We need a miniature ball screw with a flanged nut for the feed slide on our new bench assembly machine, 500 a year. Catalogue screws this small all come with thin ends, and our drive end is already fixed: a bearing 25 x 52 x 15 that takes thrust both ways, then a pulley with an 18 H7 bore, a 20 mm hub and a 6 x 6 x 16 key, then an M18 x 1.5 locknut. The slide has a 16 mm plate with a 24 H7 bore and four M5 holes on a 34 circle, bolted from the drive side, between rails 44 mm apart. The slide runs flat on its own guides and stops the nut turning. There's room for a bearing at the far end if you want one.

It pushes 1 kN. The motor does 3,000 rpm and can spare 0.8 N m at the screw, and I want at least 180 mm/s. Stroke is 85 mm or more. It should last 3.5 million cycles out and back at full thrust, and survive a 7.5 kN crash without denting. The control can correct 0.1 mm of lead error over the stroke, but it can't correct play, so 0.01 mm at most. Keep it under 240 mm overall and 500 g, with the nut no longer than 50 mm. Small chips and dust get past the bellows. Greasing is from an M4 line, with nothing taken apart.

Aim for 160 euros to make. We're an ordinary precision engineering firm: presses, sheet metal, welding, milling, turning, cylindrical grinding and a heat treater down the road, plus the usual moulders, foundries and bearing stockists. We have no thread grinder; that work goes out and it's dear.

# The design

**Lead and duty**

The motor and the speed nearly fix the lead. At 3,000 rpm, 180 mm/s needs 180 x 60 / 3,000 = 3.6 mm a turn. At 90% efficiency, 0.8 N m pushes 1 kN with a lead up to 0.8 x 2π x 0.9 = 4.5 mm. I take 4 mm, right hand: 200 mm/s, and 1,000 x 0.004 / (2π x 0.9) = 0.71 N m.

A cycle of 85 mm out and back is 42.5 turns, so 3.5 million cycles are 149 million turns at 1 kN. That sizes the ball tracks. The 7.5 kN crash sizes the steel.

**Getting the balls back inside a 24 mm bore**

The barrel has to pass through the slide's 24 mm bore, so the ball return decides the diameter. Return tubes go in from outside. Their clamps would stand proud of the barrel, and sinking them would cut up the locating face. I return the balls inside, with a small deflector for each turn that lifts them over the screw's ridge and back one lead.

I add up the radii on a 12 mm ball circle. The screw's outside is 5.8 mm from the axis, the return channel reaches 8.4, and the deflector's back needs a pocket to 9.4. The relief beside the flange is at 11.7, so 2.3 mm of wall is left. A 14 mm ball circle would bring that to 1.3 mm, so I stay at 12.

Balls are 2.381 mm (3/32 inch). The groove is then 2.4 mm wide at the screw's surface and leaves a ridge of 1.6 mm. With 1/8 inch balls the ridge would be about 0.7 mm.

I estimate the dynamic rating of five circuits at 6 kN, still to be tested. That gives (6/1)³ = 216 million turns. Rating goes with circuits to the power 0.86, so four give 4.95 kN and 121 million, which is too few. Five it is, with 16 balls in each.

Five deflectors in line would have to stand two leads apart. With pockets 7 mm high and 1.3 mm of steel at each end, that makes 4 x 8 + 7 + 2.6 = 41.6 mm of track. The wiper recesses add 10.5 mm, and the nut is over its 50 mm. I set the circuits 1.4 leads apart instead, each deflector 144 degrees on from the last. The track is 32 mm and the nut 42.5 mm. The gaps in the load also spread evenly round the screw, so the side forces cancel.

**No play from a single nut**

Two nuts forced apart would remove the play, but two 32 mm tracks don't fit in 50 mm. A nut is about 17 cm³ of steel, or 133 g, and a second one would also break the 500 g limit. So both grooves are Gothic arches of 1.25 mm radius, 0.525 of the ball, touching at 45 degrees. Each nut gets balls 1 micron over its gauged track, which then touch at four points. Balls are bought in lots that far apart.

**A thick drive end on a thin screw**

I could press a sleeve onto a plain 12 mm screw. But the pulley's keyway is 3.5 mm deep in an 18 mm seat, so its floor is 5.5 mm from the axis, inside the screw's 5.8 mm. It would cut through the sleeve. The shaft is one piece turned from bar.

From the drive end come the thread, pulley seat, 25 mm journal and 33 mm collar. The journal is 14 mm long under a 15 mm bearing, so the hub presses on the ring and the locknut clamps everything to the collar.

The far end runs free. As a bare cantilever, 158 mm long with a 9.6 mm root, the screw whips at 3.516 x √(84.9/0.566) / 0.158² = 1,725 rad/s, about 16,500 rpm. As a free column with the nut at full stroke it buckles at π² x 205,000 x 414 / (2 x 134.5)² = 11.6 kN. Both sums take the drive bearing as a stiff clamp and leave out the help of the guided nut. A single bearing tilts more than a clamp, so the nut also has to steady the screw against the belt's pull, and whip is to be tested. I leave the second bearing out to save its cost. That stays open until the side load on the nut is worked out from the belt's tension, which the buyer has still to give. If it's too much, the far end needs a journal and that bearing.

Lengths add up from the drive end: 46 mm for bearing, pulley and locknut, 7 collar, 14.5 to the nut, 42.5 nut, 99 stroke and 2 spare, 211 in all. The limit of 240 lets me give more stroke than asked.

**Hard grooves without a thread grinder**

The usual way is to carburize, quench and grind the threads. The quench moves a slender shaft, so the grinding can't be skipped, and here it goes out at a price that hurts a 160 euro screw. I use nitriding steel 31CrMoV9 for shaft and nut, stress-relieve the roughed shaft, chase the grooves on the lathe, nitride without a quench and polish the tracks. The brief's 0.1 mm of lead error makes that reasonable. Journal, pulley seat and locating band are ground on ordinary machines, with reliefs at their shoulders.

The nut's pockets are cut from the bore like Woodruff keyseats, so they have round backs and leave the outside whole. At each end of a deflector, raceway and channel widen to the same 1.3 mm radius, so a ball meets no step.

Deflectors are brass, 2,500 a year. If a mould costs 10,000 euros, that is 20 euros on every screw in the first year, so I mill them from turned slugs. They are bonded in.

**Flange, grease and dirt**

The flange is 42 mm across and 8 thick. The rails leave 44, and the bolt holes reach 39.5. In a crash that pulls on the bolts, bending at its root is 7,500 x 5.3 / (2π x 11.7 x 8²/6), about 50 MPa.

The M4 grease port is 21 mm from the seating face, clear of the 16 mm plate. Its 1 mm duct opens on the land between two turns, where no ball crosses.

A PTFE wiper at each end has a lip that follows the screw's groove with a 0.1 mm gap. Each is locked by a bought M2 x 4 set screw, turned so that the key passes between two flange bolts.

**Assembly**

1. Wash, gauge the tracks and choose the balls.
2. Bring each deflector down the bore and push it outward into its pocket on oil-proof retaining compound. Let it cure.
3. Grease the tracks, lay in the balls and hold them with a mandrel.
4. Fit wipers and set screws, with thread locker.
5. Wind the nut onto the free end, flange first, pushing the mandrel out. The screw's tip is chamfered to below the groove's root to lead it on.

The grease fitting goes in after the barrel has passed through the slide.

**Check against the brief**

- Bearing, pulley, locknut, slide and M4 line: met, with a 25 js5 journal, 18 h6 seat, 6 x 16 keyway, M18 x 1.5 thread, 24 g6 band, four 5.5 mm holes on 34 and an M4 port.
- Stroke: met, 99 mm, of which 89 lie between the limit switches. At the far end the upper wiper is still 2.3 mm short of the tip's chamfer.
- Speed: met, 200 mm/s at 3,000 rpm. Whip is to be tested.
- Torque: 0.71 N m at an assumed 90%. Four-point contact adds drag, so to be tested.
- Life: 216 million turns estimated against 149, without the belt's side load. To be tested, along with the nitrided case under the balls.
- Crash: the screw's root sees 7,500 / 72 = 104 MPa. Denting is to be tested; I estimate 3.8 GPa on the worst ball at 8.6 kN, against a usual limit of 4.2.
- Lead error: to be tested.
- Play: missed. The nut's own is to be tested: preload holds only as far as the track is even, and polishing needs a lap of the groove's form. Any play in the drive bearing comes on top, and a four-point bearing of this size has over 0.05 mm at normal clearance, against the 0.01 allowed. Before release it must be one matched to run without axial clearance. Still to be worked out are who makes one in 25 x 52 x 15, whether the buyer accepts it, and its drag, which has to fit with the nut's into the 0.09 N m the motor has left.
- Length 211 mm of 240, nut 42.5 mm of 50, flange with bolt heads 34 + 8.5 = 42.5 mm between rails 44 apart: met.
- Mass: met, about 425 g.
- Greasing with nothing taken apart: met, the port's centre is 5 mm beyond the slide's plate.
- Dirt: chips over 0.1 mm are kept out, but dust finer than the 0.1 mm gap can pass. To be tested. If it wears the tracks, the wipers must touch the screw, and the motor must have torque left for their drag.
- Cost: not costed. Shop hours, nitriding and bought parts must be added up against the 160 euros before release. In-house grooves, milled deflectors, the free far end and bought balls serve it.

Three points remain. M5 cap heads overhang the flange's edge by about 0.25 mm. Thrust can turn the screw backward, so an upright axis would need a brake. The screw has no end stops: limit switches on the machine must stop the nut before the groove's run-out and short of the free end, where it would wind off and lose its balls. I have them trip with the flange's seating face 85.5 and 174.5 mm from the drive end. That is 5 mm inside each end of the travel, enough to brake from 200 mm/s at 0.2² / (2 x 0.005) = 4 m/s². A switch can fail, so the slide also needs fixed stops beyond them. Both are still to be agreed with the buyer. To take the nut off on purpose, wind it onto the keeper tube that goes in the box with each screw. The tube is 60 mm long and 9.2 mm across, like the end of the screw's tip, and leaves 1.65 mm under the nut's bore, too little for a ball to get out. The model still lacks this tube and the drive bearing matched to run without axial clearance.

design.py (build123d, millimetres) builds the pieces and their assembly, and ends with product, the parts list, where each made piece names the folder of its shop programs. Its other words: bodies: what moves as one, the first standing still; joins: how the copies of a body hold; joints: a tree, each at 0 in the pose drawn; order: each copy with the way it comes from, and how far; show: about six seconds of the product at work; stands: false if it is held, hung or bolted down; mounted: what a wall, door or bench holds; comes_out: pulls right out; spins: how it spins; part_of: the larger machine; yearly: how many are made in a year; spec: the ratings, loads, sizes and flows of such a product; lead: screwed in along its way.

FILE: design.py
"""Miniature ball screw 12 x 4: a flanged nut on five circuits of balls with staggered internal returns."""
from math import cos, hypot, pi, radians, sin, tan

from build123d import *


# Ball thread, right hand, Gothic arch
LEAD = 4
BALL_CIRCLE = 12
SCREW_D = 11.6
BALL_D = 2.381  # 3/32 inch, ISO 3290 grade 10, stocked in lots 0.001 apart
GROOVE_R = 1.25
STEEL = "nitriding steel 31CrMoV9"  # grooves chased, nitrided and polished to size, not carburized and thread-ground
CONTACT_ANGLE = 45
PRELOAD = 0.001  # each nut gets the lot that is so much larger than its gauged track: four-point contact, no backlash
FLARE = 20  # straight edge of the groove, the ramp that returning balls climb
SLANT = hypot(1, LEAD / (pi * BALL_CIRCLE))  # the arch stands square to the helix, so it is wider along the axis

# Shaft; heights from the drive end
SHAFT_L = 211  # far end plain and free, beyond the nut at full stroke
THREAD_PITCH, THREAD_L = 1.5, 12  # ISO 261 M18 x 1.5 for the locknut
SEAT_D, SEAT_FIT, SEAT_TOP = 18, -0.005, 32  # ground to h6, for the pulley
JOURNAL_D, JOURNAL_TOP = 25, 46  # js5, for a bearing 25 x 52 x 15 that takes thrust both ways (QJ205)
COLLAR_D, COLLAR_TOP = 33, 53
TIP_CHAMFER = 1.2  # to under the groove's root: leads balls and wipers on, and leaves no knife edge
NECK_R = 1.5
EDGE, END_CHAMFER = 0.5, 1
RELIEF_W, RELIEF_DEPTH = 1.5, 0.25  # for the wheel at the ground shoulders
KEY_W, KEY_L, KEY_DEPTH, KEY_Z = 6, 16, 3.5, 22  # DIN 6885 A 6 x 6 x 16
CENTRE_D, CENTRE_ANGLE, PILOT_D, PILOT_DEPTH = 4.25, 60, 2, 4  # DIN 332 A 2 centre holes
CENTRE_DEPTH = CENTRE_D / 2 / tan(radians(CENTRE_ANGLE / 2))
GROOVE_START = 67  # full depth from here up, on the keyway's side
RUN_OUT, RUN_OUT_RISE = 0.3, 1.1  # turns, mm

# Nut; heights from the flange's seating face
NUT_Z = 88
BAND_D, BAND_FIT, BAND_TOP = 24, -0.013, 16  # ground to g6, locates in a 24 H7 bore
BARREL_D, NUT_TOP, NUT_BOTTOM = 23.8, 29.5, -13
UNDERCUT_D, UNDERCUT_W, UNDERCUT_RAMP = 23.4, 2.5, 0.3
ROOT_R = 0.5  # inside corners
FLANGE_D, FLANGE_T = 42, 8
BOLT_D, BOLT_CIRCLE, BOLTS = 5.5, 34, 4  # ISO 273 holes for M5
BOLT_PLACES = [place.position for place in PolarLocations(BOLT_CIRCLE / 2, BOLTS)]
HOLE_EDGE, SINK_ANGLE = 0.3, 90  # edge break at the mouths of bolt holes and grease port
NUT_BORE = 12.5
RECESS_D, RECESS_EDGE = 19, 0.8
PORT_D, PORT_Z = 4, 21  # grease port
PORT_PITCH, PORT_THREAD = 0.7, 2.5  # ISO 261 M4 for the machine's grease line or nipple
PORT_DEPTH, DUCT_D, DRILL_ANGLE = 3.6, 1, 118
TRACK_BOTTOM, TRACK_TOP = -8, 24  # floors of the recesses
GROOVE_Z = GROOVE_START - NUT_Z  # the helix passes the port's side here, and each lead further up

# Ball return: a deflector to each circuit, evenly spread round the nut so that the balls' side forces cancel
CIRCUITS, STAGGER = 5, 144  # the rated loads need five
CIRCUIT_Z = [(TRACK_BOTTOM + TRACK_TOP) / 2 + (i - CIRCUITS // 2) * LEAD * (1 + STAGGER / 360) for i in range(CIRCUITS)]
CIRCUIT_PLACES = [Pos(Z=z) * Rot(Z=360 * (z - GROOVE_Z) / LEAD) for z in CIRCUIT_Z]
BALLS = 16  # in each circuit
CHANNEL_D, RIDGE_GAP = 2.5, 0.08  # with more room over the ridge
RETURN_ANGLE, CROSSING = 80, 0.8  # a ball is lifted over this angle, and moves back one lead in this share of it
CHANNEL_ANGLES = range(120, 241, 2)  # a little past both ends of the deflector
POCKET_D, POCKET_H, POCKET_OFFSET = 10, 7, 4.4  # blind seat, cut from the bore like a Woodruff keyseat
GLUE_GAP = 0.02  # all round the deflector, for oil-proof retaining compound
DEFLECTOR_BORE, DEFLECTOR_TIP = 11.9, 4  # its horns are cut off so far from the axis
MOUTH_FLARE, MOUTH_ANGLE = 0.05, 45  # channel and raceway widen to the same section where they meet
MOUTH_R = CHANNEL_D / 2 + MOUTH_FLARE
LEAD_IN_D = 6  # sweep of the ramp on which a ball takes up its load

# Wipers and their set screws
WIPER_D, WIPER_T, WIPER_GAP = RECESS_D - 0.1, LEAD, 0.1  # a gap wiper, which isn't squeezed
WIPER_Z = [TRACK_BOTTOM - WIPER_T, TRACK_TOP]
SET_TURN = 45  # from the back, so that the key passes between two flange bolts
LIP_Z = (GROOVE_Z + LEAD * SET_TURN / 360 - WIPER_Z[0]) % LEAD
SET_D, SET_L, SET_PITCH = 2, 4, 0.4  # ISO 4026 M2 x 4
SET_POINT, SET_KEY, SET_SOCKET = 0.25, 0.9, 1.5
SET_TOP = 11.8  # from the axis, under the barrel's face
SET_PLACES = [Rot(Z=SET_TURN) * Pos(0, SET_TOP, z + WIPER_T / 2) * Rot(X=-90) for z in WIPER_Z]

# Travel from the drawn place, and ratings
TRAVEL_DOWN = 7.5  # until the lower wiper's lip nears the run-out
TRAVEL_UP = 91.5  # the upper wiper is still wholly on the screw, and the top balls are two turns from its end
THRUST, STATIC_LOAD, EFFICIENCY = 1000, 8600, 0.9
TORQUE = THRUST * LEAD / (2 * pi)

LOW = (Align.CENTER, Align.CENTER, Align.MIN)


def rims(piece, *places):
    """The round edges of a turned piece at each (diameter, height)."""
    return [e for e in piece.edges().filter_by(GeomType.CIRCLE) if (round(2 * e.radius, 2), round(e.arc_center.Z, 2)) in places]


def flank(angle, gap=0):
    """Depth under the ball circle and half width of the groove, at an angle from its bottom."""
    offset = GROOVE_R - (BALL_D - PRELOAD) / 2
    r = GROOVE_R - gap
    return (r * cos(radians(angle)) - offset * cos(radians(CONTACT_ANGLE)),
            SLANT * max(r * sin(radians(angle)) - offset * sin(radians(CONTACT_ANGLE)), 0))


def groove_section(side, gap=0):
    """The Gothic arch in a plane through the axis: side -1 in the screw, 1 in the nut."""
    r = BALL_CIRCLE / 2
    arch = [flank(angle, gap) for angle in (0, CONTACT_ANGLE, 90 - FLARE)]
    depth, half = arch[-1]
    with BuildSketch(Plane.XZ) as section:
        with BuildLine():
            arc = ThreePointArc([(r + side * d, w) for d, w in arch])
            Polyline(arc @ 1, (r, half + depth * tan(radians(FLARE))), (r, 0))
            mirror(about=Plane.XZ)
        make_face()
    return section.sketch


def groove_turn(side, gap=0):
    with BuildPart() as turn:
        with BuildLine():
            Helix(LEAD, LEAD, BALL_CIRCLE / 2)
        sweep(groove_section(side, gap), is_frenet=True)
    return turn.part


def groove_run_out():
    """The groove rises out of the neck on a spiral."""
    with BuildPart() as run_out:
        loft([Rot(Z=-360 * RUN_OUT * t) * Pos(RUN_OUT_RISE * t, 0, -LEAD * RUN_OUT * t) * groove_section(-1) for t in (i / 8 for i in range(9))])
    return run_out.part


def ball_centre(angle):
    """One circuit: up the helix, and at 180 degrees over the ridge and one lead back."""
    across = max(-1, min(1, (angle - 180) / (RETURN_ANGLE / 2)))
    back = (1 + sin(radians(90 * max(-1, min(1, across / CROSSING))))) / 2
    lift = ((SCREW_D + CHANNEL_D - BALL_CIRCLE) / 2 + RIDGE_GAP) * cos(radians(90 * abs(across) ** 1.5)) ** 2
    return Vector(BALL_CIRCLE / 2 + lift, 0, LEAD * (angle / 360 - back)).rotate(Axis.Z, angle)


def channel_station(angle):
    """The plane across a return channel, and how much wider the channel is there."""
    way = ball_centre(angle + 0.1) - ball_centre(angle - 0.1)
    return (Plane(ball_centre(angle), x_dir=Vector(1, 0, 0).cross(way), z_dir=way),
            MOUTH_FLARE * sin(radians(90 * min(1, abs(angle - 180) / MOUTH_ANGLE))) ** 16)


def lead_in_centre(side):
    """Middle of the ramp's sweep, before (-1) or after (1) the deflector."""
    mouth = ball_centre(180 + side * MOUTH_ANGLE)
    return mouth - Vector(mouth.X, mouth.Y).normalized() * (LEAD_IN_D / 2 - MOUTH_R)


def make_shaft():
    with BuildPart() as shaft:
        for d, bottom, top in ((SEAT_D, 0, SEAT_TOP), (JOURNAL_D, SEAT_TOP, JOURNAL_TOP),
                               (COLLAR_D, JOURNAL_TOP, COLLAR_TOP), (SCREW_D, COLLAR_TOP, SHAFT_L)):
            with Locations((0, 0, bottom)):
                Cylinder(d / 2, top - bottom, align=LOW)
        chamfer(rims(shaft, (JOURNAL_D, SEAT_TOP), (COLLAR_D, JOURNAL_TOP), (COLLAR_D, COLLAR_TOP)), EDGE)
        chamfer(rims(shaft, (SCREW_D, SHAFT_L)), TIP_CHAMFER)
        chamfer(rims(shaft, (SEAT_D, 0)), END_CHAMFER)
        fillet(rims(shaft, (SCREW_D, COLLAR_TOP)), NECK_R)
        with BuildSketch(Plane.XZ):  # grinding reliefs and centre holes
            with Locations((SEAT_D / 2, SEAT_TOP), (JOURNAL_D / 2, JOURNAL_TOP)):
                Rectangle(2 * RELIEF_DEPTH, RELIEF_W, align=(Align.CENTER, Align.MAX))
            Polygon((0, 0), (CENTRE_D / 2, 0), (0, CENTRE_DEPTH), align=None)
            Polygon((0, SHAFT_L), (0, SHAFT_L - CENTRE_DEPTH), (CENTRE_D / 2, SHAFT_L), align=None)
        revolve(mode=Mode.SUBTRACT)
        with Locations(Pos(Z=SHAFT_L), Rot(X=180)):  # room for the centres' points
            Hole(PILOT_D / 2, PILOT_DEPTH)
        with BuildSketch(Plane.YZ.offset(SEAT_D / 2)):  # keyway
            with Locations((0, KEY_Z)):
                SlotOverall(KEY_L, KEY_W, rotation=90)
        extrude(amount=-KEY_DEPTH, mode=Mode.SUBTRACT)
        with Locations([(0, 0, z) for z in range(GROOVE_START, SHAFT_L + LEAD, LEAD)]):  # ball groove
            add(groove_turn(-1), mode=Mode.SUBTRACT)
        with Locations((0, 0, GROOVE_START)):
            add(groove_run_out(), mode=Mode.SUBTRACT)
    return shaft.part


def make_nut():
    with BuildPart() as nut:
        with BuildSketch(Plane.XZ):
            Polygon([(d / 2, z) for d, z in (
                (NUT_BORE, TRACK_BOTTOM), (RECESS_D, TRACK_BOTTOM), (RECESS_D, NUT_BOTTOM), (BARREL_D, NUT_BOTTOM),
                (BARREL_D, -FLANGE_T), (FLANGE_D, -FLANGE_T), (FLANGE_D, 0), (UNDERCUT_D, 0),
                (UNDERCUT_D, UNDERCUT_W - UNDERCUT_RAMP), (BAND_D, UNDERCUT_W), (BAND_D, BAND_TOP), (BARREL_D, BAND_TOP),
                (BARREL_D, NUT_TOP), (RECESS_D, NUT_TOP), (RECESS_D, TRACK_TOP), (NUT_BORE, TRACK_TOP))], align=None)
        revolve()
        chamfer(rims(nut, (BARREL_D, NUT_BOTTOM), (FLANGE_D, -FLANGE_T), (FLANGE_D, 0), (BARREL_D, NUT_TOP)), EDGE)
        chamfer(rims(nut, (RECESS_D, NUT_BOTTOM), (RECESS_D, NUT_TOP)), RECESS_EDGE)
        fillet(rims(nut, (BARREL_D, -FLANGE_T), (UNDERCUT_D, 0), (RECESS_D, TRACK_BOTTOM), (RECESS_D, TRACK_TOP)), ROOT_R)
        with Locations([(0, 0, z) for z in range(GROOVE_Z + 2 * LEAD, TRACK_TOP + LEAD // 2, LEAD)]):  # ball groove
            add(groove_turn(1), mode=Mode.SUBTRACT)
        with BuildSketch(*CIRCUIT_PLACES):  # deflector pockets
            SlotCenterPoint((-POCKET_OFFSET / 2, 0), (0, 0), POCKET_D)
        extrude(amount=POCKET_H / 2, both=True, mode=Mode.SUBTRACT)
        with Locations(CIRCUIT_PLACES), Locations(lead_in_centre(-1), lead_in_centre(1)):  # lead-ins at the raceway's ends
            Torus(LEAD_IN_D / 2 - MOUTH_R, MOUTH_R, mode=Mode.SUBTRACT)
        with Locations(BOLT_PLACES):
            Hole(BOLT_D / 2)
        chamfer(rims(nut, (BOLT_D, 0), (BOLT_D, -FLANGE_T)), HOLE_EDGE)
        with Locations(Pos(BARREL_D / 2, 0, PORT_Z) * Rot(Y=90)):  # grease port; its duct opens on the land between two turns
            CounterSinkHole(PORT_D / 2, PORT_D / 2 + HOLE_EDGE, PORT_THREAD, SINK_ANGLE)
            Hole((PORT_D - PORT_PITCH) / 2, PORT_DEPTH)
            with Locations((0, 0, -PORT_DEPTH)):
                CounterSinkHole(DUCT_D / 2, (PORT_D - PORT_PITCH) / 2, (BARREL_D - NUT_BORE) / 2, DRILL_ANGLE)
        with Locations(SET_PLACES):  # set screw holes
            Hole(SET_D / 2, SET_L)
    return nut.part


def make_deflector():
    with BuildPart() as channel:
        for plane, flare in map(channel_station, CHANNEL_ANGLES):
            r, wall = CHANNEL_D / 2 + flare, 0.6 * CHANNEL_D
            with BuildSketch(plane):  # round floor, straight walls, open to the bore
                with BuildLine():
                    ThreePointArc((-r, 0), (0, -r), (r, 0))
                    Polyline((r, 0), (r, wall), (-r, wall), (-r, 0))
                make_face()
        loft()
    with BuildPart() as deflector:
        with BuildSketch():  # a crescent that fills the pocket
            with Locations((-POCKET_OFFSET, 0)):
                Circle(POCKET_D / 2 - GLUE_GAP)
            Circle(DEFLECTOR_BORE / 2, mode=Mode.SUBTRACT)
            split(bisect_by=Plane.YZ.offset(-DEFLECTOR_TIP), keep=Keep.BOTTOM)
        extrude(amount=POCKET_H / 2 - GLUE_GAP, both=True)
        add(channel.part, mode=Mode.SUBTRACT)
    return deflector.part


def make_wiper():
    with BuildPart() as wiper:
        Cylinder(WIPER_D / 2, 6 * LEAD)
        Hole(SCREW_D / 2 + WIPER_GAP)
        with Locations([(0, 0, LIP_Z - i * LEAD) for i in range(3)]):  # lip that runs in the screw's groove
            add(groove_turn(-1, WIPER_GAP))
        Cylinder(WIPER_D, WIPER_T, align=LOW, mode=Mode.INTERSECT)
        chamfer(rims(wiper, (WIPER_D, 0), (WIPER_D, WIPER_T)), ROOT_R)
        with Locations(Pos(0, SET_TOP, WIPER_T / 2) * Rot(X=-90)):  # dimple for the set screw
            Hole(SET_D / 2, SET_L)
    return wiper.part


def make_ball():
    with BuildPart() as ball:
        Sphere(BALL_D / 2)
    return ball.part


def make_set_screw():
    with BuildPart() as screw:
        with Locations((0, 0, -SET_L)):
            Cylinder(SET_D / 2, SET_L, align=LOW)
        chamfer(screw.edges().sort_by(Axis.Z)[0], SET_POINT)
        with BuildSketch():
            RegularPolygon(SET_KEY / 2, 6, major_radius=False)
        extrude(amount=-SET_SOCKET, mode=Mode.SUBTRACT)
    return screw.part


circuit = Spline([ball_centre(angle) for angle in range(0, 360, 2)], periodic=True)
ball_places = sorted((circuit @ (i / BALLS) for i in range(BALLS)), key=lambda p: p.X)  # those in the deflector first

if __name__ == "__main__":
    deflector, ball, wiper, set_screw = make_deflector(), make_ball(), make_wiper(), make_set_screw()
    assembly = Compound(children=[
        Location((0, 0, 0)) * make_shaft(),  # Screw shaft-1
        Location((0, 0, NUT_Z)) * make_nut(),  # Ball nut-1
        *[Location((0, 0, NUT_Z)) * place * deflector for place in CIRCUIT_PLACES],  # Deflector
        *[Location((0, 0, NUT_Z)) * place * Location(p) * ball for place in CIRCUIT_PLACES for p in ball_places],  # Ball
        *[Location((0, 0, NUT_Z + z), (0, 0, SET_TURN)) * wiper for z in WIPER_Z],  # Wiper
        *[Location((0, 0, NUT_Z)) * place * set_screw for place in SET_PLACES],  # Set screw
    ])

deflectors = [f"Deflector-{i + 1}" for i in range(CIRCUITS)]
balls = [f"Ball-{i + 1}" for i in range(BALLS * CIRCUITS)]
deflector_ways = [(place * Pos(POCKET_OFFSET, 0)).position for place in CIRCUIT_PLACES]
ball_ways = [(place * Pos(-p.X, -p.Y * (p.X > -POCKET_OFFSET))).position for place in CIRCUIT_PLACES for p in ball_places]
product = {
    "name": "Miniature ball screw 12 x 4 with flanged nut",
    "yearly": 500,
    "pieces": {
        "Screw shaft": {"folder": "shaft", "material": STEEL, "finish": "steel",
                        "threads": [{"male": True, "d": SEAT_D, "pitch": THREAD_PITCH, "from": [0, 0, 0], "to": [0, 0, THREAD_L]}]},
        "Ball nut": {"folder": "nut", "material": STEEL, "finish": "blackened steel"},  # band and raceway stay bright
        "Deflector": {"folder": "deflector", "material": "brass C360", "finish": "brass"},
        "Wiper": {"folder": "wiper", "material": "PTFE", "finish": "black plastic"},  # carbon-filled
        "Ball": {"bought": f"BALL {BALL_D}"},
        "Set screw": {"bought": f"ISO4026 M{SET_D}x{SET_L}", "finish": "blackened steel"},  # set with thread locker
    },
    "bodies": {"screw": ["Screw shaft-1"],
               "nut": ["Ball nut-1", "Wiper-1", "Wiper-2", "Set screw-1", "Set screw-2", *deflectors, *balls]},
    "joins": [[name, "Ball nut-1", "glue"] for name in deflectors],  # the pocket's steel walls take the balls' push
    # No stops of its own: the machine limits the stroke, and brakes it if it is upright.
    "joints": [{"name": "feed", "type": "screw", "on": "screw", "moves": "nut", "at": [0, 0, NUT_Z], "axis": [0, 0, 1], "pitch": LEAD,
                "range": [-360 * TRAVEL_DOWN / LEAD, 360 * TRAVEL_UP / LEAD], "comes_out": True}],
    "order": [
        {"put": ["Screw shaft-1"]},
        {"group": "nut", "steps": [
            {"put": ["Ball nut-1"]},
            # Down the bore, then outward into pocket or track; grease and a mandrel keep the balls there and aren't drawn
            *[{"put": [name], "path": [[way.X, way.Y, 0], [0, 0, 45]]} for name, way in zip(deflectors + balls, deflector_ways + ball_ways)],
            {"put": ["Wiper-1"], "from": [0, 0, -1], "travel": 10},
            {"put": ["Wiper-2"], "from": [0, 0, 1], "travel": 10},
            {"put": ["Set screw-1", "Set screw-2"], "from": list(Plane(SET_PLACES[0]).z_dir), "travel": 15}]},
        {"put": ["@nut"], "from": [0, 0, 1], "travel": 140, "lead": LEAD, "at": [0, 0, NUT_Z]}],
    "spins": {"axis": [0, 0, 1], "at": [0, 0, 0]},
    "show": [{"move": {"feed": 360 * 13, "spin": -360 * 13}, "seconds": 3}, {"move": {"feed": 0, "spin": 0}, "seconds": 3}],
    "stands": False, "mounted": ["Screw shaft-1"], "part_of": "feed axis of a machine",
    "spec": {"size": [FLANGE_D, FLANGE_D, SHAFT_L], "grams": 425,
             "mates": [["Screw shaft-1", "M18x1.5"], ["Screw shaft-1", "keyed shaft 18", [0, 0, KEY_Z], [0, 0, -1]],
                       ["Screw shaft-1", "shaft seat 7205"],
                       ["Ball nut-1", "PCD 34"], ["Ball nut-1", "M4"]],
             "work": [{"drive": "feed", "by": "motor", "out": "feed", "travel": 360 * (TRAVEL_DOWN + TRAVEL_UP) / LEAD,
                       "newtons": round(TORQUE), "rated": round(TORQUE / EFFICIENCY)}],
             "loads": [{"on": "Ball nut-1", "newtons": STATIC_LOAD, "way": [0, 0, -1], "at": [0, 0, NUT_Z]}]},
}
